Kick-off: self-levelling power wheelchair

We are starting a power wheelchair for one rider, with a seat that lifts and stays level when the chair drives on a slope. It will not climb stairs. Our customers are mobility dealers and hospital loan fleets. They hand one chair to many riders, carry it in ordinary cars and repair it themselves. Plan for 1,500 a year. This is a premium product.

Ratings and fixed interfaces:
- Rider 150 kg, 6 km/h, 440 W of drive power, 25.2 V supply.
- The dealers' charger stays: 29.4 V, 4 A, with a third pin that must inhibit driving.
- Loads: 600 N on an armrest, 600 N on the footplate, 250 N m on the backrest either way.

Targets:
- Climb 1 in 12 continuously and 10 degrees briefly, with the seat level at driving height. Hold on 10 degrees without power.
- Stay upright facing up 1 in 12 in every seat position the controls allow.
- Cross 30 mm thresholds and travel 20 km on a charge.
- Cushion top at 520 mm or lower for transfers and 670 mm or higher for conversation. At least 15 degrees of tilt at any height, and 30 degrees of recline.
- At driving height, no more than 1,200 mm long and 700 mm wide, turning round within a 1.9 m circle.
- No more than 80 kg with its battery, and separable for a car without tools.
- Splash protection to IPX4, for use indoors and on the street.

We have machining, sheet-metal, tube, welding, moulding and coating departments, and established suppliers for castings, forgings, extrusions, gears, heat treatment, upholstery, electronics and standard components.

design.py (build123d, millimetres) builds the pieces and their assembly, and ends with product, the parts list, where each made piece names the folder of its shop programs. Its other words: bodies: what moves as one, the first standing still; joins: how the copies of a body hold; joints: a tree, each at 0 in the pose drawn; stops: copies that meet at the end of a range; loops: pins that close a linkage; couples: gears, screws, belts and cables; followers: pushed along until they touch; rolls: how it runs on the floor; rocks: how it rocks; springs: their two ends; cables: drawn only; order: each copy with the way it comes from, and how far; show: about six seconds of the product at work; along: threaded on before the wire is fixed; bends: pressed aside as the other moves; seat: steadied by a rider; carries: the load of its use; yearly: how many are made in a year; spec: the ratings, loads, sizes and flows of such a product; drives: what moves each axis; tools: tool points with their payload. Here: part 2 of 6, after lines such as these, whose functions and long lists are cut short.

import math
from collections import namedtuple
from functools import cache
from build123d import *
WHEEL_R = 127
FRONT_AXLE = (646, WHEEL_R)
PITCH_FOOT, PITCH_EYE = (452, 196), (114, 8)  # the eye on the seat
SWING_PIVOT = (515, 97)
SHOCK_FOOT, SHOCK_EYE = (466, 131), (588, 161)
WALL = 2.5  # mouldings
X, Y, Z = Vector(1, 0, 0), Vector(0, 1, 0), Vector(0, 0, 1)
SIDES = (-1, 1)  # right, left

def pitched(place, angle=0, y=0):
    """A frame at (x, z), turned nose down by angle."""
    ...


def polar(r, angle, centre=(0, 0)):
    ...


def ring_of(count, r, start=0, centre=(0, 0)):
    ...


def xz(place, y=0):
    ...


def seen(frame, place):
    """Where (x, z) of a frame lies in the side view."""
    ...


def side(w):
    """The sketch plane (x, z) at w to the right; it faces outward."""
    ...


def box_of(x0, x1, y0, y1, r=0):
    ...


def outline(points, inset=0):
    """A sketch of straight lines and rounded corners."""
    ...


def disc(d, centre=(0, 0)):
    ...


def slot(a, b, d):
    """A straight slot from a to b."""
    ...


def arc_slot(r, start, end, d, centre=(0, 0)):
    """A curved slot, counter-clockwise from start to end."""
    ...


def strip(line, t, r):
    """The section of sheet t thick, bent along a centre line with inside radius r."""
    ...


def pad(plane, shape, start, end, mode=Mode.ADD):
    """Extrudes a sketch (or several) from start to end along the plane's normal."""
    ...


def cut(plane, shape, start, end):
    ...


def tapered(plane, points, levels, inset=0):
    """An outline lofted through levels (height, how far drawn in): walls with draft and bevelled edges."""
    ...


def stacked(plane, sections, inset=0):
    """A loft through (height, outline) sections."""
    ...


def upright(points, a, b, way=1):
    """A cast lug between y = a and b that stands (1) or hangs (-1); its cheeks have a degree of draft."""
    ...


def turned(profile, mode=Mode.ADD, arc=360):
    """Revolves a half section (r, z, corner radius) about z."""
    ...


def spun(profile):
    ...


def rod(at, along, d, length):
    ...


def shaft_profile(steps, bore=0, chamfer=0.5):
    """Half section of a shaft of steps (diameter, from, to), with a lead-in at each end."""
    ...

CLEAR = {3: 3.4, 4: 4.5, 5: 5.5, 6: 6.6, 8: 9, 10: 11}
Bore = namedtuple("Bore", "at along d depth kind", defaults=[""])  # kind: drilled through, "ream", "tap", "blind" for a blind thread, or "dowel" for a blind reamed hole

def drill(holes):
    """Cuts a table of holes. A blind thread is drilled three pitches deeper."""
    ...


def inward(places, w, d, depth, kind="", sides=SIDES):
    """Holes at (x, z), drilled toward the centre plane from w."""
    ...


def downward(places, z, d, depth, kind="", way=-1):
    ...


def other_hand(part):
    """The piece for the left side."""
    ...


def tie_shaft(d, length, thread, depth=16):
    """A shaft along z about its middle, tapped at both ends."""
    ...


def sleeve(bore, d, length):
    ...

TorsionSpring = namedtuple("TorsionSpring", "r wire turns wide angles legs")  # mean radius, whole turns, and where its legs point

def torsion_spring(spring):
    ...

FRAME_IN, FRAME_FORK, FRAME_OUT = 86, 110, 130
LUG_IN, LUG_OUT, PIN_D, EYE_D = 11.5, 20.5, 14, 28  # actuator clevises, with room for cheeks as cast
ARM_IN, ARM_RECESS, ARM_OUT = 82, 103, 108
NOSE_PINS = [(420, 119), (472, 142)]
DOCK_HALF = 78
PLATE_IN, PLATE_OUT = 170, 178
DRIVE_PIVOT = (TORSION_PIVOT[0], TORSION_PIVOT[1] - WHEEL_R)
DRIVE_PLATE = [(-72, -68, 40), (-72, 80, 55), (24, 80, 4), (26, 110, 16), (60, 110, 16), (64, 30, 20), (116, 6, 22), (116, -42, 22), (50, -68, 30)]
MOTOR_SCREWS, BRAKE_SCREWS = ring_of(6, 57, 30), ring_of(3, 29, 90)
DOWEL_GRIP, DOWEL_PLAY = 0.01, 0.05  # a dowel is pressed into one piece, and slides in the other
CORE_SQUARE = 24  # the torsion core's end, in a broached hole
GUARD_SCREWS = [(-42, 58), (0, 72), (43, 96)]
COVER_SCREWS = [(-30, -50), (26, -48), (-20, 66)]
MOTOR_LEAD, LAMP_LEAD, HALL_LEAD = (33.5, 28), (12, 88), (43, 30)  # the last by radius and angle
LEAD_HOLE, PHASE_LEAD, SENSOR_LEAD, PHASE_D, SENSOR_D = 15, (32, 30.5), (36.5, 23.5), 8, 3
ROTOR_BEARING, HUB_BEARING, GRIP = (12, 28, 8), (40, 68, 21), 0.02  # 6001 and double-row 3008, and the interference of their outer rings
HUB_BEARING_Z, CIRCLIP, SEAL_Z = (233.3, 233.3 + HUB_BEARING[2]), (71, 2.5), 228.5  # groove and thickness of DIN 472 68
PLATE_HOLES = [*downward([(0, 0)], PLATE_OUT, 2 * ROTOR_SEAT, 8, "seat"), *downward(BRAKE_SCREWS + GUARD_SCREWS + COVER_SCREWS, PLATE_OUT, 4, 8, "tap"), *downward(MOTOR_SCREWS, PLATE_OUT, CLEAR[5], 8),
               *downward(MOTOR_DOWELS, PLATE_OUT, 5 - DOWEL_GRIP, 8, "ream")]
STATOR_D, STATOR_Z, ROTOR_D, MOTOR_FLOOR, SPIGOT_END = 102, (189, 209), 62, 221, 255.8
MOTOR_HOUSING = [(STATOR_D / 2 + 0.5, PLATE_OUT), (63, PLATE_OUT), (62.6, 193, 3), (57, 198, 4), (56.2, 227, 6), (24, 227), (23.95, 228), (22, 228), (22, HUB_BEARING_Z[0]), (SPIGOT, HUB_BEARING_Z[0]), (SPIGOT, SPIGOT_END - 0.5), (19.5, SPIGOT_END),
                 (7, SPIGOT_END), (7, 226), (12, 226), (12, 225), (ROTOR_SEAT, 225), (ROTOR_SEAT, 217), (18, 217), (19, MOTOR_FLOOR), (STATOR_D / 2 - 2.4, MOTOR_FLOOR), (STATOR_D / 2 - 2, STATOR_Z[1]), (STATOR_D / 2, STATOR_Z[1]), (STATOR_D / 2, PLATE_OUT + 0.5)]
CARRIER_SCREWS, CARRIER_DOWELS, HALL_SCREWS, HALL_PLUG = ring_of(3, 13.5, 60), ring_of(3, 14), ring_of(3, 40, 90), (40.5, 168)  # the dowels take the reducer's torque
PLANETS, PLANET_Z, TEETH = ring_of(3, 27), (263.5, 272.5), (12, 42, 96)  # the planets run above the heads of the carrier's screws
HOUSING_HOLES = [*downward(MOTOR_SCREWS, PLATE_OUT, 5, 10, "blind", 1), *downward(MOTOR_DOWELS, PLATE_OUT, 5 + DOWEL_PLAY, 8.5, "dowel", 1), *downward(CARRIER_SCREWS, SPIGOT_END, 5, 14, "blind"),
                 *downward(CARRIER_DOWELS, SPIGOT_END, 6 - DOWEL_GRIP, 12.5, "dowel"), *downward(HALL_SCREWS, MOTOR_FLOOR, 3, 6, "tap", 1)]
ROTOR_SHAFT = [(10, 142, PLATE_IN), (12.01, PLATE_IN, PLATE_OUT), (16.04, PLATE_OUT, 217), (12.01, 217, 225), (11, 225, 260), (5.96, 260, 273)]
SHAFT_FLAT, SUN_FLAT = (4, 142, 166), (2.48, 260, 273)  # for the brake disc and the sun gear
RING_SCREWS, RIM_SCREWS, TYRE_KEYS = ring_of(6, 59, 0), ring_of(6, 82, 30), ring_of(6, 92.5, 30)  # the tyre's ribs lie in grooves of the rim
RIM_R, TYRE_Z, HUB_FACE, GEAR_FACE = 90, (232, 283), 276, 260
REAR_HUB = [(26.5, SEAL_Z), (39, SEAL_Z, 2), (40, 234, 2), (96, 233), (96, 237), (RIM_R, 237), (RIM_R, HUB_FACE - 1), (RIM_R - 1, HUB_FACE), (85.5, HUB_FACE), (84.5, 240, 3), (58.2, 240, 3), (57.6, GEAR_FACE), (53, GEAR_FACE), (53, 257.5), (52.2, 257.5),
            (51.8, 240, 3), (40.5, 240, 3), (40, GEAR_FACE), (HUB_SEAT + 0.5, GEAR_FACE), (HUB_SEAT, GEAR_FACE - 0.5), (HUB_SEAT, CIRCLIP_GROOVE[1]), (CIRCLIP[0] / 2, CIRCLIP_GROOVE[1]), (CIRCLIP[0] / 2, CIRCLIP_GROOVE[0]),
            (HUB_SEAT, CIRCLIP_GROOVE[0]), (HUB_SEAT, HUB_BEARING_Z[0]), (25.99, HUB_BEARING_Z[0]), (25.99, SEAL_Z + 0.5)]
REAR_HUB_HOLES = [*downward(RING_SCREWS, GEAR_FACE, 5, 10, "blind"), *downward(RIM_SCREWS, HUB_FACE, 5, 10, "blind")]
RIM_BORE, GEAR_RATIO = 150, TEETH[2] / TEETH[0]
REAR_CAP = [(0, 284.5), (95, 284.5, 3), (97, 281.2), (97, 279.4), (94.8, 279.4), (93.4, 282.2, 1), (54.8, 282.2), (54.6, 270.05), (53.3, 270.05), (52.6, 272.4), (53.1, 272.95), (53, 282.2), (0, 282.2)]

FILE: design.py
def core_square(size):
    return outline(box_of(-size / 2, size / 2, -size / 2, size / 2, 2))


@cache
def make_drive_plate(holes=True):
    """Swing arm and end shield of the motor."""
    with BuildPart() as p:
        pad(Plane.XY, DRIVE_PLATE, PLATE_IN, PLATE_OUT)
        cut(Plane.XY, [disc(ROTOR_BEARING[1] - 2), disc(LEAD_HOLE, MOTOR_LEAD), Pos(*DRIVE_PIVOT) * core_square(CORE_SQUARE - (not holes))], PLATE_IN, PLATE_OUT)
        drill(PLATE_HOLES if holes else [])
    return p.part


@cache
def make_lead_seal():
    """Shuts the motor round its two leads"""
    with BuildPart() as p:
        pad(Plane.XY, disc(LEAD_HOLE + 0.8, MOTOR_LEAD) - [disc(PHASE_D, PHASE_LEAD), disc(SENSOR_D, SENSOR_LEAD)], PLATE_IN, PLATE_OUT)
    return p.part


@cache
def make_motor_housing():
    with BuildPart() as p:
        turned(MOTOR_HOUSING)
        drill(HOUSING_HOLES)
    return p.part


@cache
def make_stator():
    """Twelve wound teeth."""
    with BuildPart() as p:
        turned(box_of(ROTOR_D / 2 + 0.6, STATOR_D / 2, *STATOR_Z))
        for angle in range(15, 360, 30):
            pad(Plane.YZ.rotated((0, 0, angle)), box_of(-7.5, 7.5, STATOR_Z[0] - 6, STATOR_Z[1] + 6, 5), 34, 46)
        cut(Plane.XY, [disc(4.5, c) for c in ring_of(3, *HALL_LEAD)], *STATOR_Z)
    return p.part


@cache
def make_rotor():
    with BuildPart() as p:
        turned([(8, 186), (13, 186), (13, 196), (25, 196), (25, STATOR_Z[0]), (ROTOR_D / 2, STATOR_Z[0]), (ROTOR_D / 2, STATOR_Z[1] + 7), (25, STATOR_Z[1] + 7), (25, 202), (13, 202), (13, 212), (8, 212)])
    return p.part


@cache
def make_rotor_shaft():
    with BuildPart() as p:
        turned(shaft_profile(ROTOR_SHAFT))
        for high, start, end in (SHAFT_FLAT, SUN_FLAT):
            cut(Plane.XY, box_of(high, 9, -9, 9), start, end)
    return p.part


@cache
def make_hall_board():
    with BuildPart() as p:
        turned(box_of(22, 46, 0, 1.6))
        cut(Plane.XY, [disc(3.2, c) for c in HALL_SCREWS], 0, 1.6)
    return p.part


@cache
def make_sun_gear():
    with BuildPart() as p:
        pad(Plane.XY, disc(13) - (disc(6) - outline(box_of(2.5, 9, -9, 9))), GEAR_FACE, 273)
    return p.part


@cache
def make_planet_carrier():
    """Its pilot centres it on the spigot and clamps the hub bearing."""
    pilot = HUB_BEARING[0] / 2 + 0.01
    with BuildPart() as p:
        turned([(7.5, SPIGOT_END), (pilot, SPIGOT_END), (pilot, HUB_BEARING_Z[1]), (24, HUB_BEARING_Z[1]), (24, 257.5), (33, 257.5), (33, GEAR_FACE), (7.5, GEAR_FACE)])
        pad(Plane.XY, [disc(12, c) for c in PLANETS], GEAR_FACE - 1, PLANET_Z[0] - 0.05)
        pad(Plane.XY, [disc(10, c) for c in PLANETS], GEAR_FACE, PLANET_Z[1] + 1)
        cut(Plane.XY, [disc(CLEAR[5], c) for c in CARRIER_SCREWS] + [disc(6 + DOWEL_PLAY, c) for c in CARRIER_DOWELS], SPIGOT_END, GEAR_FACE)
    return p.part


@cache
def make_planet():
    """On its needle bush; its hub runs against the ring gear's lid."""
    low, top = PLANET_Z
    with BuildPart() as p:
        turned([(5.02, low), (20.3, low), (20.3, top), (8, top), (8, 273.8), (5.02, 273.8)])
    return p.part


@cache
def make_circlip():
    groove, thick = CIRCLIP
    with BuildPart() as p:
        pad(Plane.XY, disc(groove) - disc(groove - 9, (1.6, 0)) - outline(box_of(0, groove, -7, 7)), 0, thick)
    return p.part


@cache
def make_ring_gear():
    with BuildPart() as p:
        turned([(47.6, GEAR_FACE - 2), (52.97, GEAR_FACE - 2), (52.97, GEAR_FACE), (64.5, GEAR_FACE), (64.5, GEAR_FACE + 4), (53, GEAR_FACE + 4), (53, 270), (52.4, 270), (52.4, 273), (53, 273), (53, 275.3), (52.3, 276), (0, 276), (0, 274), (47.6, 274)])
        cut(Plane.XY, [disc(CLEAR[5], c) for c in RING_SCREWS], GEAR_FACE, GEAR_FACE + 4)
    return p.part


def hub_bosses(stock=0):
    return [Solid.make_cone(5.7, 5, top + stock - 238, Plane((*c, 238))) for screws, top in ((RING_SCREWS, GEAR_FACE), (RIM_SCREWS, HUB_FACE)) for c in screws]


def rim_grooves():
    return [Solid.make_cone(4.6, 5.4, 42, Plane((*c, 237))) for c in TYRE_KEYS]


@cache
def make_rear_hub():
    with BuildPart() as p:
        turned(REAR_HUB)
        add(hub_bosses())
        add(rim_grooves(), mode=Mode.SUBTRACT)
        drill(REAR_HUB_HOLES)
    return p.part


@cache
def make_rim_ring():
    with BuildPart() as p:
        turned(box_of(RIM_BORE / 2, 94, HUB_FACE, HUB_FACE + 3))
        cut(Plane.XY, [disc(CLEAR[5], c) for c in RIM_SCREWS], HUB_FACE, HUB_FACE + 3)
    return p.part


TREAD_BLOCKS = 30


@cache
def make_tyre():
    """Solid tyre 10 x 2 with a herringbone tread; it is stretched over the rim by 4 mm, keyed to it by six ribs, and squeezed 2 mm by the rim ring."""
    a, b = TYRE_Z
    middle = (a + b) / 2
    with BuildPart() as p:
        turned([(RIM_R - 2, 236), (96, 236), (98, a + 1), (117, a, 10), (WHEEL_R, a + 12, 22), (WHEEL_R, b - 12, 22), (117, b, 10), (98, b - 1), (97.5, HUB_FACE + 2), (94.5, HUB_FACE + 1), (RIM_R - 2, HUB_FACE + 1)])
        pad(Plane.XY, [disc(12, c) for c in TYRE_KEYS], 237, HUB_FACE)
        for face, way in ((a, 1), (b, -1)):  # the rings of the sidewalls
            cut(Plane.XY, [disc(2 * r + 1) - disc(2 * r - 1) for r in (103, 110)], face, face + 1.3 * way)
        grooves = []
        for s in SIDES:
            groove = Plane((0, 0, middle), x_dir=X, z_dir=Y * 0.8 - Z * (0.6 * s)) * Solid.extrude(outline([(125, 2), (130, 2), (130, 31), (114.5, 31), (121.5, 24), (124.6, 14)]), Z * 1.6)
            groove = groove if groove.center().Z * s > middle * s else groove.rotate(Axis((0, 0, middle), X), 180)
            grooves += [groove.rotate(Axis.Z, 360 * (k + s / 4) / TREAD_BLOCKS) for k in range(TREAD_BLOCKS)]
        add(grooves, mode=Mode.SUBTRACT)
    return p.part


@cache
def make_rear_cap():
    with BuildPart() as p:
        turned(REAR_CAP)
    return p.part


BRAKE_Z, LEVER_THROW = 146, 8
LEVER_SCREW, RELEASE_Z = (-50, 124), BRAKE_Z - 3.1


@cache
def make_brake():
    """Coil, springs and armature, with the stand of the hand release"""
    with BuildPart() as p:
        turned([(5.5, BRAKE_Z), (36, BRAKE_Z), (36, PLATE_IN), (13, PLATE_IN), (13, 167), (23, 167), (23, 160), (10.5, 160), (10.5, 152), (5.5, 152)])
        turned([(5.5, BRAKE_Z - 5), (10, BRAKE_Z - 5), (10, BRAKE_Z - 3.2), (8, BRAKE_Z - 3.2), (8, BRAKE_Z), (5.5, BRAKE_Z)])
        pad(Plane.XY, disc(4, (0, -15)), BRAKE_Z - 3.5, BRAKE_Z)
        cut(Plane.XY, [disc(CLEAR[4], c) for c in BRAKE_SCREWS], BRAKE_Z, PLATE_IN)
    return p.part


@cache
def make_brake_disc():
    with BuildPart() as p:
        turned([(0, 153), (10, 153), (10, 161), (22.5, 161), (22.5, 166), (0, 166)])
        cut(Plane.XY, disc(10.02) - outline(box_of(SHAFT_FLAT[0] + 0.02, 9, -9, 9)), 153, 166)
    return p.part


RELEASE_GRIP, GRIP_MID = [(-61.5, 104), (-62, 162, 11), (-38, 162, 11), (-38.5, 108)], RELEASE_Z + 1.5
GRIP_FOOT = [(-78, 96, 1.2), (-59, 109, 36), (-26, 111, 1.2), (-26, 106, 1.2), (-57.5, 103, 30), (-75, 92, 1.2)]


def grip_pocket():
    """For the end of the release arm."""
    plan = Solid.extrude(Plane.XY.offset(GRIP_MID - 4) * outline([(-59, 60), (-41, 60), (-41.9, 159, 8), (-58.1, 159, 8)]), Z * 8)
    return plan & tapered(Plane.XZ, box_of(-60, -40, RELEASE_Z - 0.05, RELEASE_Z + 3.05), [(-160, 0), (-60, -0.9)])


@cache
def make_release_arm_right():
    """The brake's hand release: a cam ring behind the coil, with its arm."""
    with BuildPart() as p:
        pad(Plane.XY, [disc(40) - disc(16.1)], RELEASE_Z, BRAKE_Z - 0.1)
        pad(Plane.XY, [(-18, 6), (-58, 56, 20), (-58, 158.5, 7.9), (-42, 158.5, 7.9), (-42, 60, 10), (-8, 15)], RELEASE_Z, BRAKE_Z - 0.1)
        cut(Plane.XY, [arc_slot(15, 270, 270 + LEVER_THROW, 4), disc(3, LEVER_SCREW)], 140, BRAKE_Z)
    return p.part


@cache
def make_release_arm_left():
    return other_hand(make_release_arm_right())


@cache
def make_release_grip_right():
    """A sleeve over the arm, on a foot that covers the arm's slot."""
    with BuildPart() as p:
        for shape, half in ((RELEASE_GRIP, 4), (GRIP_FOOT, 7)):
            add(tapered(Plane.XY.offset(GRIP_MID), shape, [(-half, 0.9), (0.8 - half, 0.2), (0, 0), (half - 0.8, 0.2), (half, 0.9)]))
        add(grip_pocket(), mode=Mode.SUBTRACT)
        cut(Plane.XY, disc(CLEAR[3], LEVER_SCREW), GRIP_MID - 4, GRIP_MID + 4)
    return p.part


@cache
def make_release_grip_left():
    return other_hand(make_release_grip_right())


BRAKE_COVER, COVER_IN = [(-76, -67, 8), (-76, 99, 62), (32, 99, 30), (42, 28, 60), (42, -67, 8)], 106  # its front clears the frame as the springing gives
COVER_RIB = box_of(-81, -66, -56, 0, 5)


def brake_cover_body(inset=0):
    rib = tapered(Plane.XY, COVER_RIB, [(142 + inset, 2), (146 + inset, 0.5), (PLATE_IN + bool(inset), 0)], inset)
    return tapered(Plane.XY, BRAKE_COVER, [(COVER_IN + inset, 6), (COVER_IN + 5 + inset / 2, 1.2), (PLATE_IN + bool(inset), 0)], inset).fuse(rib)


@cache
def make_brake_cover_right():
    with BuildPart() as p:
        add(brake_cover_body())
        for c in COVER_SCREWS:  # screw wells
            add(Pos(*c) * spun([(0, COVER_IN - 1), (5.6, COVER_IN - 1), (4.6, PLATE_IN - WALL), (0, PLATE_IN - WALL)]), mode=Mode.SUBTRACT)
        add(brake_cover_body(WALL).cut(*[Pos(*c) * spun([(0, COVER_IN), (7.6, COVER_IN), (6.6, PLATE_IN), (0, PLATE_IN)]) for c in COVER_SCREWS]), mode=Mode.SUBTRACT)
        cut(Plane.XY, [disc(CLEAR[4], c) for c in COVER_SCREWS], PLATE_IN - 5, PLATE_IN)
        cut(Plane.XZ, [(-70, PLATE_IN + 1), (-69, 141, 2), (-27, 141, 2), (-26, PLATE_IN + 1)], -110, -73)  # the release arm's slot
        cut(Plane.XY, box_of(-14, 12, 24, 52, 6), COVER_IN - 1, COVER_IN + 4)  # motor lead
    return p.part


@cache
def make_brake_cover_left():
    return other_hand(make_brake_cover_right())


TORSION_THROW, CORE_COLLAR = 8, PLATE_IN - 6  # the rated rider takes up 3.3 degrees, and braking as much again


@cache
def make_torsion_housing():
    """Rubber torsion spring about z, with its flange on the frame"""
    with BuildPart() as p:
        turned([(0, 88), (19.98, 88), (19.98, FRAME_OUT), (23, FRAME_OUT), (23, CORE_COLLAR - 0.5), (16.05, CORE_COLLAR - 0.5), (16.05, 96), (0, 96)])
        pad(Plane.XY, outline(box_of(-29, 29, -29, 29, 7)) - disc(40), FRAME_OUT, FRAME_OUT + 6)
        cut(Plane.XY, [disc(CLEAR[6], c) for c in ring_of(4, 31, 45)], FRAME_OUT, FRAME_OUT + 6)
        cut(Plane.XY, [arc_slot(11, -TORSION_THROW, 0, 5), arc_slot(11, 180, 180 + TORSION_THROW, 5)], 90, 96)
        cut(Plane.XY, disc(35), 110, 116)
    return p.part


@cache
def make_torsion_core():
    with BuildPart() as p:
        turned([(0, 96.1), (16, 96.1), (16, 110.1), (17.4, 110.1), (17.4, 115.9), (16, 115.9), (16, CORE_COLLAR), (23, CORE_COLLAR), (23, PLATE_IN), (0, PLATE_IN)])
        pad(Plane.XY, core_square(CORE_SQUARE - 0.04), PLATE_IN, PLATE_OUT - 0.5)
        pad(Plane.XY, disc(5, (11, 0)), 91, 97)
        cut(Plane.XY, disc(12), PLATE_OUT - 32, PLATE_OUT)
    return p.part


# ---------------------------------------------------------------- mudguards: a bowl about z, trimmed to a sector
REAR_GUARD = [(0, PLATE_OUT + 1.25), (108, PLATE_OUT + 1.25), (114, 199), (128, 202), (150, 226), (152, 280)]
REAR_GUARD_CENTRE = (2, 11)
REAR_GUARD_TRIM = [(175, 6), (175, 190), (-175, 190), (-175, 58), (-118, 40, 6), (-112, -24, 8), (-65, -24, 4), (-65, 65, 64), (65, 65, 50), (65, 14, 6)]
FRONT_GUARD = [(0, 206.25), (70, 206.25), (78, 217), (120, 220), (139, 240), (141, 290)]
FRONT_GUARD_TRIM = [(-170, 2), (-170, 170), (112, 170), (112, 126), (88, 90, 20), (78, 6, 10), (30, -6, 10), (22, 22, 8), (-22, 22, 8), (-30, -6, 10), (-90, 2, 20)]
FRONT_GUARD_SCREWS, FRONT_GUARD_HEADS, GUARD_HEAD_HIGH = [(-32, 36), (8, 34)], [(-36, 52), (8, 56)], 1.2
LENS_Z, LAMP_PLUG_D, LAMP_PLUG_Z = (238, 268), 9, (168, 196)
GUARD_HOLES = [Bore(Vector(LAMP_LEAD[0], REAR_GUARD_CENTRE[1] + 153, sum(LENS_Z) / 2), -Y, 5, 7)]  # the lamp's lead


def guard(line, centre, trim):
    """The wall of a mudguard along line (r, z)."""
    top = line[-1][1]
    with BuildPart() as p:
        add(Pos(*centre) * spun(strip(line, WALL, 6)))
        add(tapered(Plane.XY, trim, [(line[0][1] - 2, 0), (top + 2, 2.5)]), mode=Mode.INTERSECT)
    return p.part


@cache
def make_rear_mudguard_right(holes=True):
    with BuildPart() as p:
        add(guard(REAR_GUARD, REAR_GUARD_CENTRE, REAR_GUARD_TRIM))
        cut(Plane.XY, [disc(CLEAR[4], c) for c in GUARD_SCREWS] + [disc(LAMP_PLUG_D, LAMP_LEAD)], PLATE_OUT - 1, PLATE_OUT + 4)
        drill(GUARD_HOLES if holes else [])
    return p.part


@cache
def make_rear_mudguard_left(holes=True):
    return other_hand(make_rear_mudguard_right(holes))


@cache
def make_brake_lamp():
    """A curved LED lamp with a red lens, on the crown of the mudguard."""
    (r0, z0), (r1, z1) = REAR_GUARD[-2:]
    seat = lambda z: r0 + WALL / 2 + 0.02 + (r1 - r0) * (z - z0) / (z1 - z0)
    a, b = LENS_Z
    with BuildPart() as p:
        turned([(seat(a), a), (seat(a) + 6, a + 4, 4), (seat(b) + 6, b - 4, 4), (seat(b), b)])
        pad(Plane.XZ, slot((-46, (a + b) / 2), (46, (a + b) / 2), b - a + 1), -170, -100, Mode.INTERSECT)
    return p.part


@cache
def make_lamp_plug():
    """Socket in the mudguard's wall, with the lamp's plug in it"""
    r, (inner, outer), wall = LAMP_PLUG_D / 2 - 0.1, LAMP_PLUG_Z, PLATE_OUT + WALL
    with BuildPart() as p:
        turned([(0, inner), (3.5, inner), (r, inner + 4), (r, PLATE_OUT - 3), (r + 0.6, PLATE_OUT - 0.1), (r, PLATE_OUT - 0.1), (r, wall), (6, wall), (6, wall + 1.5), (r, wall + 1.5), (r, outer - 4), (2.5, outer), (0, outer)])
    return p.part


@cache
def make_front_mudguard_right():
    with BuildPart() as p:
        add(guard(FRONT_GUARD, (0, 0), FRONT_GUARD_TRIM))
        cut(Plane.XY, [disc(CLEAR[5], c) for c in FRONT_GUARD_SCREWS], 200, 210)
        add([Solid.make_cone(4, 3, GUARD_HEAD_HIGH, Plane((*c, FRONT_GUARD[0][1] - WALL / 2), z_dir=-Z)) for c in FRONT_GUARD_HEADS])
        add(Solid.make_cone(7.8, 8.2, 16, Plane((SHOCK_EYE[0] - FRONT_AXLE[0], SHOCK_EYE[1] - FRONT_AXLE[1], 204))), mode=Mode.SUBTRACT)  # the shock's bolt head
    return p.part


@cache
def make_front_mudguard_left():
    return other_hand(make_front_mudguard_right())


# ---------------------------------------------------------------- front module
CROSS_Z, SWING_W, SWING_HALF, SWING_THROW = (84, 104), 192, 13, 8
CROSS_HALF = [(404, -168, 70), (452, -228, 40), (527, -228, 6), (527, -SWING_W - SWING_HALF - 1.5, 2), (498, -SWING_W - SWING_HALF - 1.5, 3), (498, -SWING_W + SWING_HALF + 1.5, 3), (527, -SWING_W + SWING_HALF + 1.5, 2), (527, -160, 2), (503, -160, 3), (494, -125, 20)]
CROSS_PLAN = CROSS_HALF + [(x, -y, r) for x, y, r in CROSS_HALF[::-1]]
CROSS_POCKETS = [[(414, s * a, 6), (front, s * a, 6), (front, s * b, 6), (414, s * b, 6)] for s in SIDES for a, b, front in ((3, 62, 472), (88, 130, 450))]  # a wide front rib takes each wheel's twist to its lug
CROSS_POCKETS += [[(414, s * 136, 6), (456, s * 136, 6), (470, s * 178, 8), (426, s * 178, 6), (416, s * 164, 30)] for s in SIDES]  # solid under the shock's lug and round the swing arm's notch
CROSS_LUG = [(408, 100), (409, 134, 4), (458, 135, 3), (461, 158, 4), (490.5, 158, 8), (492, 100)]
CROSS_SLOTS = [box_of(300, x + 5.1, z - below, z + 11 - below, 5) for (x, z), below in zip(NOSE_PINS, (5.95, 5.05))]  # the chair's weight keeps each pin on one flank
CROSS_TOOTH, TOOTH_W = [(437, 100), (441, 121, 3), (451.6, 121, 1), (452, 100)], (46, 70)  # for the latch
CROSS_LUG_W, COLLAR = (68, ARM_IN - 2), (10, 20, 10)  # two collars on a nose pin are set against the lugs, and guide them
SHOCK_LUG = [(450, 100), (455, 142, 8), (477, 142, 8), (482, 100)]
SWING_EAR = [(501.5, CROSS_Z[0]), (502.5, 110, 11), (526.4, 110, 11), (527, CROSS_Z[0])]
CROSS_HOLES = [*inward([SWING_PIVOT], 228, 12, 68, "ream"), *inward([SHOCK_FOOT], SWING_W + 7, 8, 14, "ream")]


@cache
def make_crossmember(holes=True):
    lo, hi = CROSS_Z
    with BuildPart() as p:
        add(tapered(Plane.XY, CROSS_PLAN, [(lo, 0.05), (hi - 2, 0.6), (hi, 2)]))
        add([tapered(Plane.XY, pocket, [(lo, 0), (hi - 6, 0.8)]) for pocket in CROSS_POCKETS], mode=Mode.SUBTRACT)
        for s in SIDES:
            add(upright(CROSS_LUG, s * CROSS_LUG_W[0], s * CROSS_LUG_W[1]))
            add(upright(CROSS_TOOTH, s * TOOTH_W[0], s * TOOTH_W[1]))
            add(upright(SHOCK_LUG, s * (SWING_W - 7.3), s * (SWING_W + 7.3)))
            add([upright(SWING_EAR, s * a, s * b) for a, b in ((160, SWING_W - SWING_HALF - 1.5), (SWING_W + SWING_HALF + 1.5, 228))])
        cut(side(0), CROSS_SLOTS, -ARM_IN, ARM_IN)
        drill(CROSS_HOLES if holes else [])
    return p.part


NOSE_LATCH = [(409, 108, 10.5), (430, 108, 5), (437, 121.5, 3), (452.2, 121.5, 1), (452.2, 114, 0.5), (476, 116.5, 20), (489, 124, 4), (501, 124), (501, 143), (488, 143, 4), (479, 154, 8), (462, 153, 8), (409, 130, 10.5)]
LATCH_W, LATCH_GRIP, LATCH_LIFT = CROSS_LUG_W[0] - COLLAR[2] - 0.3, 500, 15
LATCH_SPRING = TorsionSpring(6.6, 1.6, 5, 10, (11.26, 6.2), (62, 84))  # one leg bears under the upper nose pin


@cache
def make_nose_latch():
    """Turns on the rear nose pin. Its hooks cam over the crossmember's teeth and drop in front of them; lifted by its web, it lets the front module go."""
    pivot, (x, z), w = *NOSE_PINS, LATCH_W - 1.5
    angle = math.degrees(math.atan2(z - pivot[1], x - pivot[0]))
    with BuildPart() as p:
        pad(Plane.XY, strip([(405, -w), (LATCH_GRIP - 1.5, -w), (LATCH_GRIP - 1.5, w), (405, w)], 3, 3), 100, 160)
        pad(side(0), NOSE_LATCH, -70, 70, Mode.INTERSECT)
        pad(Plane.YZ, [(-14, 126), (-13, 116, 3), (13, 116, 3), (14, 126)], LATCH_GRIP - 3, LATCH_GRIP)
        cut(side(0), [disc(10.25, pivot), arc_slot(math.dist(*NOSE_PINS), angle - LATCH_LIFT + 0.1, angle - 0.1, 10.25, pivot)], -70, 70)
        cut(Plane.YZ, disc(3.5, (-LATCH_SPRING.wide / 2, 121.8)), LATCH_GRIP - 3, LATCH_GRIP)  # takes the spring's leg
    return p.part


@cache
def make_shaft_collar():
    bore, outside, wide = COLLAR
    with BuildPart() as p:
        turned(box_of(bore / 2, outside / 2, 0, wide))
        drill([Bore((0, 0, wide / 2), X, 5, outside)])
    return p.part


@cache
def make_set_screw(d, length):
    with BuildPart() as p:
        turned(shaft_profile([(d, -length, 0)]))
        cut(Plane.XY, ring_of(6, d / 2 / math.sqrt(3)), -2, 0)
    return p.part


@cache
def make_latch_spring():
    return torsion_spring(LATCH_SPRING)


SWING_ARM = [(499, 82, 14), (499, 110, 13), (558, 117, 20), (581, 138, 10), (606, 143, 4), (611, 172, 9), (664, 172, 12), (668, 108, 20), (560, 86, 60)]
SWING_LUG = [(577, 129), (577, 172, 11), (600, 171, 6), (618, 160), (618, 135)]
SWING_POCKET = [(536, 97, 3), (536, 106, 3), (562, 110, 10), (586, 130, 6), (622, 133, 4), (622, 109, 4), (560, 97, 30)]
SWING_GUARD_HOLES = [(FRONT_AXLE[0] + x, FRONT_AXLE[1] + z) for x, z in FRONT_GUARD_SCREWS]
SWING_HOLES = [*inward([SWING_PIVOT], SWING_HALF, 14, 2 * SWING_HALF, "ream", (1,)), *inward([FRONT_AXLE], SWING_HALF, 15, 2 * SWING_HALF, "ream", (1,)), *inward([SHOCK_EYE], 7, 8, 14, "ream", (1,)),
               *inward(SWING_GUARD_HOLES, SWING_HALF, 5, 2 * SWING_HALF, "tap", (1,))]


@cache
def make_swing_arm(holes=True):
    with BuildPart() as p:
        add(tapered(side(0), SWING_ARM, [(-SWING_HALF, 1.6), (1.5 - SWING_HALF, 0.4), (0, 0), (SWING_HALF - 1.5, 0.4), (SWING_HALF, 1.6)]))
        add(tapered(side(0), SWING_LUG, [(-7, 0.3), (0, 0), (7, 0.3)]))
        add([tapered(side(0), SWING_POCKET, [(s * 3.5, 0.7), (s * SWING_HALF, 0)]) for s in SIDES], mode=Mode.SUBTRACT)
        drill(SWING_HOLES if holes else [])
    return p.part


SWING_PIN = (11.95, 68, 6, 12)


@cache
def make_swing_pin():
    return tie_shaft(*SWING_PIN)


SHOCK_LENGTH, SHOCK_STROKE = math.dist(SHOCK_FOOT, SHOCK_EYE), math.dist(SHOCK_FOOT, SHOCK_EYE) - math.dist(SHOCK_FOOT, seen(pitched(SWING_PIVOT, -SWING_THROW) * pitched(SWING_PIVOT).inverse(), SHOCK_EYE))


def shock_fork(way, hole):
    """A clevis at the origin that opens against way, along z."""
    with BuildPart() as p:
        pad(side(0), slot((0, 0), (0, 16 * way), 22), -13, 13)
        cut(side(0), box_of(-12, 12, -12 * way, 21 * way), -7.1, 7.1)
        cut(side(0), disc(hole), -14, 14)
    return p.part


@cache
def make_shock_body():
    """Coil-over unit: the damper tube with the spring round it."""
    with BuildPart() as p:
        add(shock_fork(1, 8.1))
        turned([(0, 23), (21, 23), (21, 28), (12, 28), (12, 92), (5.05, 92), (5.05, 80), (8.05, 80), (8.05, 74 - SHOCK_STROKE), (0, 74 - SHOCK_STROKE)])
        for z in range(33, 90, 12):
            turned(disc(6, (17.5, z)))
            pad(Plane.XY, box_of(11, 17, -1, 1), z - 1, z + 1)
    return p.part


@cache
def make_shock_rod():
    with BuildPart() as p:
        add(Pos(0, 0, SHOCK_LENGTH) * shock_fork(-1, 8.1))
        turned([(0, 74), (8, 74), (8, 80), (5, 80), (5, SHOCK_LENGTH - 24.5), (21, SHOCK_LENGTH - 24.5), (21, SHOCK_LENGTH - 21.5), (0, SHOCK_LENGTH - 21.5)])
    return p.part


# The omni wheel, z along its axle. A roller lies along x, ROLLER_ORBIT from the axle.
OMNI_W, ROLLERS, ROLLER_ORBIT, ROLLER_SPAN, BRACKET_HALF = 264, 12, 97, (-4, 55), 7
ROLLER_GROOVES, GROOVE = (9, 20, 31, 42), (3, 2.2)
FRONT_BEARING = (15, 35, 11)  # 6202
FRONT_SEAT = (FRONT_BEARING[1] - GRIP) / 2
BEARING_SPACER = (15.1, 20, 13)  # the axle screw clamps both inner rings through it
STUB_AXLE = [(14.98, SWING_W - SWING_HALF + 0.5, SWING_W + SWING_HALF), (21, SWING_W + SWING_HALF, 247), (14.99, 247, 281.8)]
FLANGE, FLANGE_T = OMNI_W - BRACKET_HALF, 9
FRONT_HUB = [(18, 247), (24, 247, 1), (25, 252, 2), (40, 252, 2), (42, FLANGE - FLANGE_T), (60, FLANGE - FLANGE_T), (60, FLANGE), (42, FLANGE), (42, 268), (37.5, 268), (37, 258, 2), (24, 258, 2), (23, 277), (22.3, 277), (22.3, 280), (23, 280), (23, 281.3), (22.3, 282),
             (18, 282), (FRONT_SEAT, 281.5), (FRONT_SEAT, 271), (15.5, 271), (15.5, 258), (FRONT_SEAT, 258), (FRONT_SEAT, 247.5)]
BOLT_R, BOLT_ANGLE, DOWEL_ANGLE, DOWEL_DEEP, FOOT_ANGLE = 52, 106.5, 8.5, 5, 14.5  # a dowel on each side of a bracket's screw takes the moment of the wheel's load
BRACKET_PLAY = 0.1  # the dowels are pressed into the hub, and any hardened bracket slides onto them
BRACKET_BOLT, BRACKET_DOWELS = polar(BOLT_R, BOLT_ANGLE), [polar(BOLT_R, BOLT_ANGLE + s * DOWEL_ANGLE) for s in SIDES]
FRONT_HUB_DOWELS = [c for s in SIDES for c in ring_of(ROLLERS, BOLT_R, BOLT_ANGLE + s * DOWEL_ANGLE)]
FRONT_HUB_HOLES = downward(ring_of(ROLLERS, BOLT_R, BOLT_ANGLE), FLANGE, CLEAR[6], FLANGE_T) + downward(FRONT_HUB_DOWELS, FLANGE, 4 - DOWEL_GRIP, DOWEL_DEEP, "dowel")
FRONT_CAP = [(0, 296), (66, 296, 4), (68.5, 287.4), (68.5, 285.6), (66.3, 285.6), (64.2, 293.7, 2), (24.9, 293.7), (24.6, 277.05), (23.3, 277.05), (22.45, 279.5), (23.08, 279.95), (22.92, 293.7), (0, 293.7)]
STUD_FACE, NEEDLE_CUP, ROLLER_HUB = 24, (10.02, 14, 12), (25.1, 52)  # two cups HK1012 in each roller
ROLLER_STUD = [(9.08, 12.5, STUD_FACE), (9.99, STUD_FACE, ROLLER_HUB[1] + 0.2), (17, ROLLER_HUB[1] + 0.2, 54.7)]  # its foot is knurled, and its head keeps the roller on
BRACKET = [polar(60, BOLT_ANGLE - FOOT_ANGLE), (-6.6, 62.5, 6), (-5.9, 69.4, 4), (16.2, 90, 2), (STUD_FACE, 90, 1), (STUD_FACE, 104, 1), (12.5, 104, 2), (12.5, 98.9, 4), (-0.7, 83.1, 60), (-12.7, 70.6, 30), (-21.3, 57.7, 6),
           polar(60, BOLT_ANGLE + FOOT_ANGLE), polar(42.5, BOLT_ANGLE + FOOT_ANGLE), polar(42.5, BOLT_ANGLE - FOOT_ANGLE)]
BRACKET_HOLES = [*downward([BRACKET_BOLT], BRACKET_HALF, 6, 2 * BRACKET_HALF, "tap"), *downward(BRACKET_DOWELS, BRACKET_HALF, 4 + BRACKET_PLAY, 2 * BRACKET_HALF, "ream"), Bore((STUD_FACE, ROLLER_ORBIT, 0), -X, 9, 19, "ream")]

ROLLER_CORE = [(21.8, 5), (25.7, 5), (23, 28.4, 3), (11, 29.5, 1), (10.7, ROLLER_HUB[1]), (6.96, ROLLER_HUB[1]), (6.96, ROLLER_HUB[0]), (19.6, ROLLER_HUB[0], 1)]
CORE_RIBS, ROLLER_LIP = 12, 28.4  # ribs in the bell clear the strut, and gussets behind it lie in the rubber
BELL_RIB, CORE_GUSSET = [(5.5, 21.3, 23.5, 1), (17.5, 12, 22, 1.15), (26, 11.3, 21, 1.25)], [(28, 9.5, 21, 1.25), (50, 9.5, 10.4, 1)]  # height, from and to which radius, half thickness
ROLLER_BOND = [(9, 51.5), (9.3, 26.8), (21.7, 26.3), (24.4, 6)]  # a line within the core's wall


def roller_radius(t):
    return math.sqrt(WHEEL_R ** 2 - t * t) - ROLLER_ORBIT


@cache
def make_stub_axle():
    with BuildPart() as p:
        turned(shaft_profile(STUB_AXLE))
        drill([Bore(Z * STUB_AXLE[0][1], Z, 8, 18, "blind"), Bore(Z * STUB_AXLE[-1][2], -Z, 8, 18, "blind")])
    return p.part


@cache
def make_front_hub():
    with BuildPart() as p:
        turned(FRONT_HUB)
        drill(FRONT_HUB_HOLES)
    return p.part


@cache
def make_bearing_spacer():
    return sleeve(*BEARING_SPACER)


@cache
def make_front_cap():
    with BuildPart() as p:
        turned(FRONT_CAP)
    return p.part


@cache
def make_roller_bracket(holes=True):
    """Its strut enters between the cup of its own roller and the nose of the one behind."""
    with BuildPart() as p:
        pad(Plane.XY, BRACKET, -BRACKET_HALF, BRACKET_HALF)
        cut(Plane.XY, disc(84.1), -BRACKET_HALF, BRACKET_HALF)
        drill(BRACKET_HOLES if holes else [])
    return p.part


@cache
def make_roller_stud():
    with BuildPart() as p:
        turned(shaft_profile(ROLLER_STUD))
    return p.part


def core_ribs():
    ribs = [stacked(Plane.XY, [(t, box_of(a, b, -half, half)) for t, a, b, half in rows]) for rows in (BELL_RIB, CORE_GUSSET)]
    return [rib.rotate(Axis.Z, 360 * (k + 0.5) / CORE_RIBS) for rib in ribs for k in range(CORE_RIBS)]


@cache
def make_roller_core():
    with BuildPart() as p:
        turned(ROLLER_CORE)
        add(core_ribs())
    return p.part


@cache
def make_roller_tread():
    """Its flank is an arc of the wheel's rim."""
    start, end = ROLLER_SPAN
    wide, deep = GROOVE
    flank = [(roller_radius(t), t) for t in (start, 26, end)]
    with BuildPart() as p:
        with BuildSketch(Plane.XZ):
            with BuildLine():
                ThreePointArc(*flank)
                Polyline(flank[2], (9, end), *ROLLER_BOND, (25.7, 5), (ROLLER_LIP, start), flank[0])
            make_face()
        revolve(axis=Axis.Z)
        for t in ROLLER_GROOVES:
            r = roller_radius(t)
            turned([(r - deep, t - wide / 2 + 0.3), (r + 3, t - wide / 2 - 0.3), (r + 3, t + wide / 2 + 0.3), (r - deep, t + wide / 2 - 0.3)], Mode.SUBTRACT)
            for plane in (Plane.XZ, Plane.YZ):  # tie bars
                pad(plane, [box_of(s * (r - deep - 1), s * (r - 0.9), t - wide / 2, t + wide / 2) for s in SIDES], -0.6, 0.6)
        add(make_roller_core(), mode=Mode.SUBTRACT)
    return p.part


# ---------------------------------------------------------------- seat, in its own frame about the seat pivot
RAIL_IN, RAIL_OUT, RAIL_LOW, RAIL_TOP = 200, 235, 33, 86
RAIL_MID = (RAIL_LOW + RAIL_TOP) / 2
RAIL_SPAN, RAIL_MITRE = (4, 378), 30
BEAMS, BEAM_HALF, BEAM_PORT, BEAM_BOLT_Z = (26, 190, 338), 22, 12, (45, 75)
DOCK_END, DOCK_DRAINS = 220, [(10, 0), (200, 0)]  # the casting is held by the drain holes for milling
DOCK_CHEEK = [(-15, -15, 14), (-22, RAIL_LOW), (214, RAIL_LOW), (213.5, 22, 4), (130, -7, 50), (15, -15, 14)]
DOCK_RIB = [(87.5, 29), (89, 7, 2), (97.5, 7, 2), (99, 29)]  # takes the pitch actuator's push from the lugs to the cheeks
DOCK_BOLTS = [(x, s * 50) for x in BEAMS[:2] for s in SIDES]  # the seat's studs, which slide back into keyholes
DOCK_PAD, DOCK_SLIDE, KEYHOLE, DOCK_CLAMP = RAIL_LOW - 10, 13, (12.4, 19), (BEAMS[1], 26)
DOCK_STUD, DOCK_FLATS = [(18, DOCK_PAD - 5.2, DOCK_PAD - 0.2), (12, DOCK_PAD - 0.2, RAIL_LOW)], 16
DOCK_HOLES = [*inward([(0, 0)], DOCK_HALF + 1.6, 23, 1.6, "seat"), *inward([(0, 0)], DOCK_HALF, 16, 13, "ream"), Bore(xz(PITCH_EYE, DOCK_HALF + 2), -Y, 19, 9.5), Bore(xz(PITCH_EYE, LUG_OUT + 0.2), -Y, PIN_D, 2 * LUG_OUT + 0.4, "ream"),
              *downward([DOCK_CLAMP], RAIL_LOW, CLEAR[8], 6), *downward(DOCK_DRAINS, RAIL_LOW, CLEAR[6], 6)]


@cache
def make_seat_dock(holes=True):
    x, z = PITCH_EYE
    keyholes = lambda wide: [slot((a, y), (a + DOCK_SLIDE, y), wide) for a, y in DOCK_BOLTS]
    with BuildPart() as p:
        add(tapered(Plane.XY, box_of(-21, DOCK_END, -DOCK_HALF + 1, DOCK_HALF - 1), [(RAIL_LOW - 6, 0.3), (RAIL_LOW, 0)]))
        for s in SIDES:
            add(upright(DOCK_CHEEK, s * (DOCK_HALF - 7), s * (DOCK_HALF + 1.9), -1))
            add(upright([(-20, 29), (-14, -14, 13), (14, -14, 13), (20, 29)], s * (DOCK_HALF - 12.7), s * (DOCK_HALF - 2), -1))
            add(upright([(x - 26, 29), (x - 14, z - 16, 15), (x + 14, z - 16, 15), (x + 26, 29)], s * (LUG_IN - 0.3), s * (LUG_OUT + 0.15), -1))
        pad(side(0), DOCK_RIB, -DOCK_HALF + 1, DOCK_HALF - 1)
        add([tapered(Plane.XY, box_of(a - 14, a + DOCK_SLIDE + 17, y - 14, y + 14, 9), [(DOCK_PAD - 1, 0.4), (RAIL_LOW, 0)]) for a, y in DOCK_BOLTS])
        add([tapered(Plane.XY, box_of(a, b, -34, 34, 10), [(RAIL_LOW - 7, -0.3), (RAIL_LOW, 0)]) for a, b in ((44, 74), (146, 172))], mode=Mode.SUBTRACT)
        if holes:
            cut(Plane.XY, keyholes(KEYHOLE[1]), DOCK_PAD - 1, DOCK_PAD)
            cut(Plane.XY, keyholes(KEYHOLE[0]), DOCK_PAD, RAIL_LOW)
            cut(Plane.XY, [disc(KEYHOLE[1], (a + DOCK_SLIDE, y)) for a, y in DOCK_BOLTS], DOCK_PAD, RAIL_LOW)
            drill(DOCK_HOLES)
    return p.part


@cache
def make_dock_stud():
    """The nut of a screw through the seat; its head has two flats for a spanner."""
    (head, low, top), _ = DOCK_STUD
    with BuildPart() as p:
        turned(shaft_profile(DOCK_STUD, 6))
        cut(Plane.XY, [box_of(s * DOCK_FLATS / 2, s * head, -head, head) for s in SIDES], low, top)
    return p.part


@cache
def make_clamp_lever():
    """Locks the seat in its dock; z = 0 is its shoulder"""
    with BuildPart() as p:
        turned([(0, -40), (3.4, -40), (4, -39.4), (4, 0), (7, 0), (7, 6), (9, 6), (9, 24, 3), (0, 24)])
        pad(side(0), [(0, 13), (62, 24, 3), (62, 31, 3), (0, 22)], -4.5, 4.5)
    return p.part


SEAT_SHAFT = (13.95, 2 * (ARM_OUT - 7), 6)


@cache
def make_seat_shaft():
    return tie_shaft(*SEAT_SHAFT)


@cache
def make_blanking_plug():
    with BuildPart() as p:
        turned([(0, 7), (9.8, 7), (9.8, 2), (8, 2), (8, 5.6), (0, 5.6)])
    return p.part


RAIL_FACE = [(-RAIL_IN, RAIL_LOW, 1), (8 - RAIL_OUT, RAIL_LOW, 2), (-RAIL_OUT, RAIL_LOW + 10, 2), (-RAIL_OUT, RAIL_TOP - 10, 2), (8 - RAIL_OUT, RAIL_TOP, 2), (-RAIL_IN, RAIL_TOP, 1)]
RAIL_SECTION = [*RAIL_FACE[:3], (-RAIL_OUT, RAIL_MID - 6.5, 0.5), (3 - RAIL_OUT, RAIL_MID - 6, 0.5), (3 - RAIL_OUT, RAIL_MID + 6, 0.5), (-RAIL_OUT, RAIL_MID + 6.5, 0.5), *RAIL_FACE[3:]]
RAIL_VOID = box_of(7 - RAIL_OUT, -RAIL_IN - 4, RAIL_LOW + 4, RAIL_TOP - 5, 4)
BEAM_SCREWS = [(x + s * BEAM_PORT, RAIL_MID) for x in BEAMS for s in SIDES]
PAN_SCREWS = [(x, 213) for x in (70, 150, 230, 310)]
BRACKET_SCREWS = [(58, 71), (66, 47), (116, 71), (116, 47)]
LAMP_SCREWS = [(286, 48), (286, 71)]
RAIL_LEAD, SEAT_PLUG_Y = (262, -216), -135
RAIL_HOLES = [*inward(BEAM_SCREWS, RAIL_OUT, 10.5, 8, sides=(-1,)), *inward(BEAM_SCREWS, RAIL_IN + 4, CLEAR[6], 4, sides=(-1,)), *inward(LAMP_SCREWS, RAIL_OUT, 5, 8, "tap", (-1,)),
              *inward(BRACKET_SCREWS, RAIL_OUT, 6, 8, "tap", (-1,)), *downward([(x, -w) for x, w in PAN_SCREWS], RAIL_TOP, 5, 5, "tap"), *downward([RAIL_LEAD], RAIL_LOW, 12, 4, way=1)]


def past_mitre(way):
    """All that lies in front of (1) or behind (-1) the rail's slanted end."""
    lean = 60 * math.tan(math.radians(RAIL_MITRE))
    return [(RAIL_SPAN[1] + lean, RAIL_MID - 60), (RAIL_SPAN[1] - lean, RAIL_MID + 60), (RAIL_SPAN[1] + 80 * way, RAIL_MID + 60), (RAIL_SPAN[1] + 80 * way, RAIL_MID - 60)]


@cache
def make_side_rail_right():
    with BuildPart() as p:
        pad(Plane.YZ, outline(RAIL_SECTION) - outline(RAIL_VOID), RAIL_SPAN[0], RAIL_SPAN[1] + 30)
        cut(side(0), past_mitre(1), 190, 240)
        drill(RAIL_HOLES)
    return p.part


@cache
def make_side_rail_left():
    return other_hand(make_side_rail_right())


BEAM_SECTION = box_of(-BEAM_HALF, BEAM_HALF, RAIL_LOW, RAIL_TOP, 2)
BEAM_WALL, BEAM_FLOOR = 4.5, 4
BEAM_VOIDS = [box_of(BEAM_WALL - BEAM_HALF, BEAM_HALF - BEAM_WALL, a, b, 0.6) for a, b in ((RAIL_LOW + BEAM_FLOOR, RAIL_MID - 5.5), (RAIL_MID + 5.5, RAIL_TOP - 3.3))]
BACK_POST_W, HANGER_W, CORNER_SCREW_W, CORNER_SCREW_Z = (70, 90), (107, 119), 180, 19
CORNER_SCREWS = [RAIL_MID + s * CORNER_SCREW_Z for s in SIDES]
LEVER_BOX_SCREWS, BELT_W = [(0, -176), (0, -160)], 130


def across_beam(w, access, d, way, heights=BEAM_BOLT_Z):
    """For screws along way that go in through one wall, and bear inside the other."""
    return [Bore(Vector(x * way, s * w, z), X * way, size, BEAM_WALL) for x, size in ((-BEAM_HALF, access), (BEAM_HALF - BEAM_WALL, d)) for s in SIDES for z in heights]


BEAM_PORTS = inward([(s * BEAM_PORT, RAIL_MID) for s in SIDES], RAIL_IN, 6, 20, "blind")
CRUSH_SLEEVE = (7, 10, RAIL_TOP - RAIL_LOW)
BEAM_DOCK = downward([(0, s * 50) for s in SIDES], RAIL_TOP, 9.9, CRUSH_SLEEVE[2])
TIE_W, TIE_T, TIE_SPAN = 100, 15, (BEAMS[0] + BEAM_HALF, BEAMS[1] - BEAM_HALF)
BACK_TIE = [(TIE_SPAN[0], RAIL_LOW), (TIE_SPAN[0], RAIL_TOP - 1), (TIE_SPAN[1], RAIL_TOP - 1), (TIE_SPAN[1], RAIL_LOW), (142, RAIL_LOW), (136, 57, 10), (90, 57, 14), (76, RAIL_LOW)]  # the trunk passes under its arch
TIE_HOLES = [Bore(Vector(x, 0, z), X * way, 8, 18, "blind") for x, way in zip(TIE_SPAN, (1, -1)) for z in BEAM_BOLT_Z]
BEAM_HOLES = {"rear": BEAM_PORTS + BEAM_DOCK + across_beam(sum(BACK_POST_W) / 2, 14, CLEAR[8], -1) + across_beam(TIE_W, 14, CLEAR[8], 1) + across_beam(CORNER_SCREW_W, 7.5, 3.8, -1, CORNER_SCREWS)
              + [Bore(Vector(-BEAM_HALF, s * BELT_W, RAIL_MID), X, 6, 16, "blind") for s in SIDES],
              "middle": BEAM_PORTS + BEAM_DOCK + across_beam(TIE_W, 14, CLEAR[8], -1) + downward(LEVER_BOX_SCREWS, RAIL_LOW, 4, BEAM_FLOOR, "tap", 1)
              + downward([(0, DOCK_CLAMP[1])], RAIL_LOW, CLEAR[8], BEAM_FLOOR, way=1) + downward([(0, DOCK_CLAMP[1])], RAIL_MID - 5.5, 8, 11, "tap", 1),
              "front": BEAM_PORTS + across_beam(sum(HANGER_W) / 2, 11, CLEAR[6], 1)}


def cross_beam(which):
    """An extrusion with a solid web for the end screws"""
    with BuildPart() as p:
        pad(side(0), BEAM_SECTION, -RAIL_IN, RAIL_IN)
        cut(side(0), BEAM_VOIDS, -RAIL_IN, RAIL_IN)
        drill(BEAM_HOLES[which])
    return p.part


@cache
def make_back_tie(holes=True):
    """Leads the backrest's moment from the rear beam to the middle one, so that neither is twisted"""
    with BuildPart() as p:
        pad(side(0), BACK_TIE, -TIE_T / 2, TIE_T / 2)
        drill(TIE_HOLES if holes else [])
    return p.part


@cache
def make_crush_sleeve():
    bore, d, length = CRUSH_SLEEVE
    with BuildPart() as p:
        pad(Plane.XY, disc(d) - disc(bore), 0, length)
    return p.part


@cache
def make_grommet():
    with BuildPart() as p:
        turned([(4, -1.5), (7.5, -1.5), (7.5, 0), (6, 0), (6, 4), (7, 4), (6, 5.5), (4, 5.5)])
    return p.part


@cache
def make_rear_beam():
    return cross_beam("rear")


@cache
def make_middle_beam():
    return cross_beam("middle")


@cache
def make_front_beam():
    return cross_beam("front")


PAN_T, PAN_FRONT = 2, 399
PAN_PLAN = [(4, -223, 4), (358, -223, 4), (358, -174, 3), (410, -174), (410, 174), (358, 174, 3), (358, 223, 4), (4, 223, 4)]
BUMPER_SCREWS = [(s * w, 62) for s in SIDES for w in (60, 150)]
TAPE_W, TAPE_T = 125, 3.5


@cache
def make_seat_pan():
    with BuildPart() as p:
        pad(side(0), strip([(4, RAIL_TOP + 1), (PAN_FRONT - 1, RAIL_TOP + 1), (PAN_FRONT - 1, 52)], PAN_T, 2), -223, 223)
        pad(Plane.XY, PAN_PLAN, 40, 100, Mode.INTERSECT)
        cut(Plane.XY, [disc(CLEAR[5], (x, s * w)) for x, w in PAN_SCREWS for s in SIDES] + [disc(CLEAR[6], c) for c in DOCK_BOLTS] + [box_of(272, 298, s * 105, s * 145, 3) for s in SIDES], 80, 90)
        cut(Plane.XY, [disc(4, (x, y)) for x in (305, 380) for y in (20, 50)], 80, 90)
        cut(Plane.YZ, [disc(4.5, c) for c in BUMPER_SCREWS], 390, 400)
    return p.part


@cache
def make_hook_tape():
    with BuildPart() as p:
        pad(Plane.XY, box_of(20, 262, -25, 25, 4), RAIL_TOP + PAN_T, RAIL_TOP + PAN_T + TAPE_T)
    return p.part


SQUAB_PLAN, SQUAB_Z, CLOTH = box_of(-13, 423, -218, 218, 30), (RAIL_TOP + PAN_T + TAPE_T, 166), 1


def squab(inset):
    low, top = SQUAB_Z
    with BuildPart() as p:
        extrude(Plane.XY.offset(low + CLOTH) * outline(SQUAB_PLAN, inset), top - inset - low - CLOTH, taper=1.1)
        fillet(p.faces().sort_by(Axis.Z)[-1].edges(), 11 - inset)
    return p.part


@cache
def make_seat_foam():
    return squab(CLOTH)


@cache
def make_seat_cover():
    (rear, _, r), (low, top) = SQUAB_PLAN[0], SQUAB_Z
    with BuildPart() as seams:  # round the top panel, and down the rear corners
        pad(side(0), [box_of(-50, 450, top - 14, top - 12.5), box_of(rear + r / 3, rear + r / 3 + 1.5, low, top - 13)], -250, 250)
        add(squab(0.4), mode=Mode.SUBTRACT)
    with BuildPart() as p:
        add(squab(0))
        add(seams.part, mode=Mode.SUBTRACT)
        add(make_seat_foam(), mode=Mode.SUBTRACT)
    return p.part


@cache
def make_seat_base_cloth():
    with BuildPart() as p:
        pad(Plane.XY, SQUAB_PLAN, SQUAB_Z[0], SQUAB_Z[0] + CLOTH)
    return p.part


BELT_T, BELT_WIDE, ANCHOR_T = 1.5, 38, 2
BELT_ANCHOR = [(-8, RAIL_MID - 10, 7), (8, RAIL_MID - 10, 7), (22, RAIL_MID + 7, 3), (22, 80, 3), (-22, 80, 3), (-22, RAIL_MID + 7, 3)]


@cache
def make_lap_belt():
    rear, top, inner, outer = SQUAB_PLAN[0][0] - BELT_T, SQUAB_Z[1] + 0.3, BELT_W - BELT_WIDE / 2, BELT_W + BELT_WIDE / 2
    anchor = RAIL_SPAN[0] - ANCHOR_T - BELT_T / 2
    half = [(20, inner), (62, inner, 30), (62 + BELT_WIDE, outer, 68), (20, outer)]
    with BuildPart() as p:
        for s in SIDES:
            pad(side(0), strip([(anchor, 67), (anchor, 78), (rear, 85), (rear, top + BELT_T / 2), (22, top + BELT_T / 2)], BELT_T, 6), s * inner, s * outer)
            pad(Plane.YZ, Pos(s * BELT_W, 0) * (outline(BELT_ANCHOR) - disc(CLEAR[6], (0, RAIL_MID))), RAIL_SPAN[0] - ANCHOR_T, RAIL_SPAN[0])
        pad(Plane.XY, [*half[:2], *[(x, -y, *r) for x, y, *r in (half[1], half[0], half[3], half[2])], *half[2:]], top, top + BELT_T)
        add(tapered(Plane.XY, box_of(58, 66 + BELT_WIDE, -34, 34, 8), [(top, 0), (top + 8, 0), (top + 11, 3)]))
    return p.part


BUMPER_FACE = [(-178, 88, 3), (178, 88, 3), (178, 52, 6), (158, 33, 6), (-158, 33, 6), (-178, 52, 6)]
BUMPER_SCOOP = [(-104, 20), (104, 20), (70, 68, 6), (-70, 68, 6)]
BUMPER_FRONT = 438


def bumper_body(inset=0):
    whole = tapered(Plane.YZ, BUMPER_FACE, [(PAN_FRONT + 0.3 - bool(inset), 0), (BUMPER_FRONT - 8 - inset / 2, 0.7), (BUMPER_FRONT - inset, 6)], inset)
    return whole.cut(tapered(Plane.YZ, BUMPER_SCOOP, [(BUMPER_FRONT - 9 - inset, 9), (BUMPER_FRONT + 1, 0)], -inset))


@cache
def make_bumper():
    with BuildPart() as p:
        add(bumper_body())
        add(bumper_body(WALL).cut(*[Solid.make_cone(3.7, 4.1, 42, Plane((PAN_FRONT - 2, *c), z_dir=X)) for c in BUMPER_SCREWS]), mode=Mode.SUBTRACT)
        pad(Plane.YZ, [disc(7.4, c) for c in BUMPER_SCREWS], PAN_FRONT, PAN_FRONT + 1)
        add([Solid.make_cone(1.78, 1.44, 36.5 if abs(c[0]) > 104 else 27.5, Plane((PAN_FRONT, *c), z_dir=X)) for c in BUMPER_SCREWS], mode=Mode.SUBTRACT)
    return p.part


def indicator_body(inset=0):
    return tapered(Plane.YZ, [(y, z, 4) for y, z, r in RAIL_FACE], [(355, -0.3), (414 - inset / 2, 0.5), (422 - inset, 6)], inset)


@cache
def make_indicator_lens_right():
    with BuildPart() as p:
        add(indicator_body())
        add(indicator_body(WALL), mode=Mode.SUBTRACT)
        cut(side(0), past_mitre(-1), 190, 240)
    return p.part


@cache
def make_indicator_lens_left():
    return other_hand(make_indicator_lens_right())


@cache
def make_indicator_led():
    """In the rail's mouth; z = 0 lies on the rail's floor."""
    with BuildPart() as p:
        pad(Plane.XY, box_of(366, 390, -7, 7, 2), 0, 12)
        add(rod((389, 0, 8), X, 8, 12))
    return p.part


CORNER_PLAN = [(60, -RAIL_OUT), (-74, -RAIL_OUT, 56), (-74, -160, 5), (60, -160)]  # open toward the rail
CORNER_CENTRE, CORNER_LAMP = (-18, 56 - RAIL_OUT), (178, 268, 9)


def corner_body(inset=0):
    return tapered(Plane.XY, CORNER_PLAN, [(-bool(inset), 0), (16 - inset / 2, 0.4), (RAIL_TOP - RAIL_MID - inset, 8)], inset)


def corner_pilot():
    return Solid.make_cone(1.5, 1.38, 11, Plane((RAIL_SPAN[0], -CORNER_SCREW_W, CORNER_SCREW_Z), z_dir=-X))
